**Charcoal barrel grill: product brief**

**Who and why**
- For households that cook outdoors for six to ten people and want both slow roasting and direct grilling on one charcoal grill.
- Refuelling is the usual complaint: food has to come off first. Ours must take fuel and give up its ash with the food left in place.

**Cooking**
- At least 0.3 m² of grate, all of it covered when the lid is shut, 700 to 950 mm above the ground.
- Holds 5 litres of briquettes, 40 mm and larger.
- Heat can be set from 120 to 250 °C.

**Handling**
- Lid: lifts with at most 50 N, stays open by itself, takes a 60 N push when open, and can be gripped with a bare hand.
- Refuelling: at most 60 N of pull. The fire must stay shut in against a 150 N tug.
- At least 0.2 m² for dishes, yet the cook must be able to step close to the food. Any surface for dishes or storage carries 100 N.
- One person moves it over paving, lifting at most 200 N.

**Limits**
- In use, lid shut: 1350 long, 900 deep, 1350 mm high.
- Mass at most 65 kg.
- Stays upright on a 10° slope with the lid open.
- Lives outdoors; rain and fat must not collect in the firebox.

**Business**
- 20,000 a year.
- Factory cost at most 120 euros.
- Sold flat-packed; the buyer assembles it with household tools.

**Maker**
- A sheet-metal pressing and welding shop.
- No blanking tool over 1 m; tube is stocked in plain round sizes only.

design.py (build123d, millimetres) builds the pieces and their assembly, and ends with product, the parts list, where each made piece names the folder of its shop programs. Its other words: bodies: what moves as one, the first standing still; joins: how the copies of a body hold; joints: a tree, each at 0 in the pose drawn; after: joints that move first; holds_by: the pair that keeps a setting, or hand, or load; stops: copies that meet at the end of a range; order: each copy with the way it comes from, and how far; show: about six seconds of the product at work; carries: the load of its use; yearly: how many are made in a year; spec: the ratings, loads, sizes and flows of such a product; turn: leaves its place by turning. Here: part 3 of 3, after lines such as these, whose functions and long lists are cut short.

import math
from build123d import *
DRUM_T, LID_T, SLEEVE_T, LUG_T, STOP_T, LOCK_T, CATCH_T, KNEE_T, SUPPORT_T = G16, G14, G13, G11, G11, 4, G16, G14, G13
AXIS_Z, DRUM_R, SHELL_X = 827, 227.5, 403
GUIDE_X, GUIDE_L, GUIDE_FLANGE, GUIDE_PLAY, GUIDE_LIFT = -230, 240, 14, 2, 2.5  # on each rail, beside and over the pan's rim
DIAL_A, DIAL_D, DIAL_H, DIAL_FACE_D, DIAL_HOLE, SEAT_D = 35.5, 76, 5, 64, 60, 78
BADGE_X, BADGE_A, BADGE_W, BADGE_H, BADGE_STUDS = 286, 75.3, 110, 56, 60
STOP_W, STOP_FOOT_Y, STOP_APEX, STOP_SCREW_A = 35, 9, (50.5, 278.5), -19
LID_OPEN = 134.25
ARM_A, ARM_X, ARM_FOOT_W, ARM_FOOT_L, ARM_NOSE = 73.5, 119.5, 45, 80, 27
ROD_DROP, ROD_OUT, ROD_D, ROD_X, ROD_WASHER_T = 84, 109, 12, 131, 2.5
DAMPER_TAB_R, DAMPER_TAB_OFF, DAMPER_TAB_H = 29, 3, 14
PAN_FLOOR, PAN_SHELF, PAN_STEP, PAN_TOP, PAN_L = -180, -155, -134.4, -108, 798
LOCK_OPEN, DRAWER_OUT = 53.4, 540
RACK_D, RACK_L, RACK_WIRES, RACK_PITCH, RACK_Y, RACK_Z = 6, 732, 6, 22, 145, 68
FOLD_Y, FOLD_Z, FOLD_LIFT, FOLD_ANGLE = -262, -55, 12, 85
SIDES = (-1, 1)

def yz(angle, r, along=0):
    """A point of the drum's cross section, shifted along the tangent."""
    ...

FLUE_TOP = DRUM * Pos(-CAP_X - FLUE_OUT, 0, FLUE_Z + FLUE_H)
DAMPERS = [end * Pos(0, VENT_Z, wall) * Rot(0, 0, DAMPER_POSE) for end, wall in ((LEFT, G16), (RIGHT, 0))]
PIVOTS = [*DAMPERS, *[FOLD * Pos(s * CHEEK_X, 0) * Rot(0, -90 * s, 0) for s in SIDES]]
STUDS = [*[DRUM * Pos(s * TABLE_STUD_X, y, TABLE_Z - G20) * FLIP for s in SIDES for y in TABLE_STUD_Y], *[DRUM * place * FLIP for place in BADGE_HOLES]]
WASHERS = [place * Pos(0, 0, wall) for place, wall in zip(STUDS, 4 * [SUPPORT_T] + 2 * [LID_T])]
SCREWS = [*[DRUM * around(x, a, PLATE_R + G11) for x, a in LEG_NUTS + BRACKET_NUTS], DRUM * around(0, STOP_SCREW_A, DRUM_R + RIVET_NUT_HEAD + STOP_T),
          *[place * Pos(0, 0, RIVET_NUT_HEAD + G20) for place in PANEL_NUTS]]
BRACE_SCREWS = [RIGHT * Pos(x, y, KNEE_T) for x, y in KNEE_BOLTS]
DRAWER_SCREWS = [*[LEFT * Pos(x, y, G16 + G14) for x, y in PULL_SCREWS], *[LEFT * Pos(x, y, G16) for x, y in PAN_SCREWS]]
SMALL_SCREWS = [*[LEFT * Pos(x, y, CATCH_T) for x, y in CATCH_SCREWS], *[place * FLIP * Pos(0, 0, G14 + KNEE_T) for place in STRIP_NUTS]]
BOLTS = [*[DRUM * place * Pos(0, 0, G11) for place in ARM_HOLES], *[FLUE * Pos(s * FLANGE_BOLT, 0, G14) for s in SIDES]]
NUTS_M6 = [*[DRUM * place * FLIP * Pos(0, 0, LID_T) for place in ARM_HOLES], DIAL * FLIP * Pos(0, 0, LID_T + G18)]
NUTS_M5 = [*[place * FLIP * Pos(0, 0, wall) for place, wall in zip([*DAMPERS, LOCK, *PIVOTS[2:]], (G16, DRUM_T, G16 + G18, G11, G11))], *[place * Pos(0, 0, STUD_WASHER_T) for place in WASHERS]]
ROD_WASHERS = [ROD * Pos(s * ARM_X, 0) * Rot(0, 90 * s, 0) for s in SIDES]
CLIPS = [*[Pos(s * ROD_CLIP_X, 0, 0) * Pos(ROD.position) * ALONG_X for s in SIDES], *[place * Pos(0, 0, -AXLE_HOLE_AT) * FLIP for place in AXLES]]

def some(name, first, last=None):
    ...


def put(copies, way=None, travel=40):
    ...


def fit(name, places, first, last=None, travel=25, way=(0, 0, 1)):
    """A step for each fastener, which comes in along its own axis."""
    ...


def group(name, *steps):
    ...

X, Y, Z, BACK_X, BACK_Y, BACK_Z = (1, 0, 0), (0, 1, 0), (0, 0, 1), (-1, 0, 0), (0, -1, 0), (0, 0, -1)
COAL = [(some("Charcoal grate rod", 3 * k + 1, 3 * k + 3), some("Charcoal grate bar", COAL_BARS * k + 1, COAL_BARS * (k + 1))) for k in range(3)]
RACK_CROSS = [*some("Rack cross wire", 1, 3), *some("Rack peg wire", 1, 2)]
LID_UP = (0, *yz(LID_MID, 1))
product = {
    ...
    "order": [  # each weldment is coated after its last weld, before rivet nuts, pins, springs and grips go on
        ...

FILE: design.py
        group("table", put("Table-1"), put(some("Table stud", 1, 4), BACK_Z), put(["Left support-1", "Right support-1"], BACK_Z), put(some("Washer", 1, 4), BACK_Z), put(some("Nut M5", 6, 9), BACK_Z)),
        put("@table", Z, 300), *fit("Table screw", PIVOTS[2:], 1, 2), *[{"put": [f"Nut M5-{k}"], "path": [(20 * s, 0, 0), (0, -150, -150)]} for k, s in zip((4, 5), SIDES)],
        put("Damper-2", X), put("Wave washer-2", X), put("Pivot screw-2", X), *fit("Nut M5", NUTS_M5, 2), put("Grip-2", X),
        group("shelf", put("Shelf-1"),
              *[step for k in (1, 2) for step in (group(f"strip {k}", put(f"Shelf strip-{k}"), put(some("Clinch nut M4", 2 * k + 1, 2 * k + 2), Z)), put(f"@strip {k}", BACK_Z))], put("Shelf strip-3", BACK_Z),
              put(["Front shelf brace-1", "Rear shelf brace-1"], BACK_Z), *fit("Small screw", SMALL_SCREWS, 3, 6, 15)),
        put("@shelf", X), *fit("Brace screw", BRACE_SCREWS, 1, 4),
        {"put": ["Lid stop-1"], "turn": {"at": (0, STOP_FOOT_Y, AXIS_Z + DRUM_R - DRUM_T), "axis": X, "angle": 50}, "from": (0, 0.6, 0.8), "travel": 30}, *fit("Screw", SCREWS, 19),
        put("Gasket-1", BACK_X),
        group("chimney", put("Chimney flange-1"), put("Chimney stub-1", BACK_X), put("Chimney stack-1", Z), put("Cap stud-1", Z),
              put("Chimney cap-1", Z), put("Cap spring-1", Z), put("Dome nut-1", Z), put("Grip-3", BACK_Y)),
        put("@chimney", BACK_X), *fit("Flange bolt", BOLTS, 7, 8),
        put("Catch-1", BACK_X), *fit("Small screw", SMALL_SCREWS, 1, 2),
        group("drawer", put("Pan-1"), put(some("Clinch nut M6", 11, 12), X, 10), put("Pan end-1", X),
              group("brace", put("Drawer brace-1"), put(some("Clinch nut M6", 7, 10), X)), put("@brace", Z, 60), put("Drawer front-1", BACK_X), *fit("Drawer screw", DRAWER_SCREWS, 5, 6),
              put("Damper-1", BACK_X), put("Wave washer-1", BACK_X), put("Pivot screw-1", BACK_X), *fit("Nut M5", NUTS_M5, 1), put("Grip-1", BACK_X),
              group("handle", put("Drawer handle-1"), put(some("Handle plate", 1, 2), X)), put("@handle", BACK_X), *fit("Drawer screw", DRAWER_SCREWS, 1, 4),
              *[step for k, (rods, bars) in enumerate(COAL, 1) for step in (group(f"charcoal grate {k}", put(rods), put(bars, Z)), put(f"@charcoal grate {k}", Z, 140))]),

        {"put": ["@drawer"], "path": [(5 - DRAWER_OUT, 0, 0), (0, 0, GUIDE_LIFT - 0.2), (DRAWER_OUT - PAN_L - 20, 0, 0)]},
        put("Lock-1", Z, 45), put("Wave washer-3", BACK_X), put("Lock screw-1", BACK_X), *fit("Nut M5", NUTS_M5, 3), put("Lock grip-1", BACK_X),
        *[{"put": [f"Cooking grate-{k}"], "path": [*aside, (0, 0, 35), (0, -480, 0)]} for k, aside in ((1, [(40, 0, 0)]), (3, [(-40, 0, 0)]), (2, []))],
        group("rack", put(RACK_CROSS), put(some("Rack wire", 1, RACK_WIRES), Z)), put("@rack", BACK_Y, 470),
        group("lid", put("Lid-1"), put("Lid stiffener-1", BACK_Z), put(["Left sleeve-1", "Right sleeve-1"], Y),
              group("badge", put("Badge-1"), *fit("Badge stud", STUDS[4:], 1, 2)), put("@badge", (0, *yz(BADGE_A, 1))), *fit("Washer", WASHERS, 5, 6), *fit("Nut M5", NUTS_M5, 10, 11),
              put(["Thermometer-1", "Pointer-1"], (0, *yz(DIAL_A, 1)), 70), put("Strap-1", (0, *yz(DIAL_A, -1)), 70), *fit("Nut M6", NUTS_M6, 7, travel=70),
              group("lid handle", put("Handle rod-1"), put("Handle grip-1", X, 2 * ROD_X), put("Left arm-1", BACK_X, 70), put("Right arm-1", X, 70),
                    *fit("Rod washer", ROD_WASHERS, 1, 2), *fit("Hitch pin", CLIPS, 1, 2, 45, BACK_X)),
              put("@lid handle", (0, *yz(ARM_A, 1))), *fit("Flange bolt", BOLTS, 1, 6), *fit("Nut M6", NUTS_M6, 1, 6)),
        put("@lid", LID_UP, 120), put("Hinge pin-1", BACK_X, 60), put("Hinge pin-2", X, 60), put(some("Hinge clip", 1, 2), Z, 20),
    ],
    "show": [
        {"move": {"lock": LOCK_OPEN}, "seconds": 0.4}, {"move": {"drawer": DRAWER_OUT}, "seconds": 0.9}, {"move": {"drawer": 0}, "seconds": 0.7}, {"move": {"lock": 0}, "seconds": 0.3},
        {"move": {"left damper": 45, "right damper": 45, "chimney cap": 70, "pointer": 150}, "seconds": 0.9},
        {"move": {"lid": LID_OPEN}, "seconds": 1.3}, {"move": {"lid": 0}, "seconds": 1},
        {"move": {"table.slide": FOLD_LIFT}, "seconds": 0.3}, {"move": {"table.turn": FOLD_ANGLE}, "seconds": 0.7},
    ],
    "carries": [{"on": on, "newtons": 100} for on in (["Table-1"], ["Shelf-1"], ["Bottom panel-1"], some("Cooking grate", 1, 3))],

    "spec": {
        "size": [1220, 815, 1205], "grams": 55000, "hot": {"Charcoal grate rod-5": 500, "Cooking grate-2": 300},
        "loads": [{"joint": "lid", "newtons": 60}, {"on": "Drawer handle-1", "newtons": 150, "way": BACK_X}, {"on": "Shelf strip-3", "newtons": 160, "way": Z}],
        "flows": [{"of": "air", "in": (DAMPERS[1] * Rot(0, 0, 45) * Pos(DAMPER_TAB_R, 0)).position, "out": (FLUE_TOP * Pos(0, 0, -10)).position,
                   "open": {"left damper": 45, "right damper": 45, "chimney cap": 180}, "bore": 15}],  # the draught crosses the whole drum, whose lid and drawer shut metal to metal
    },
}
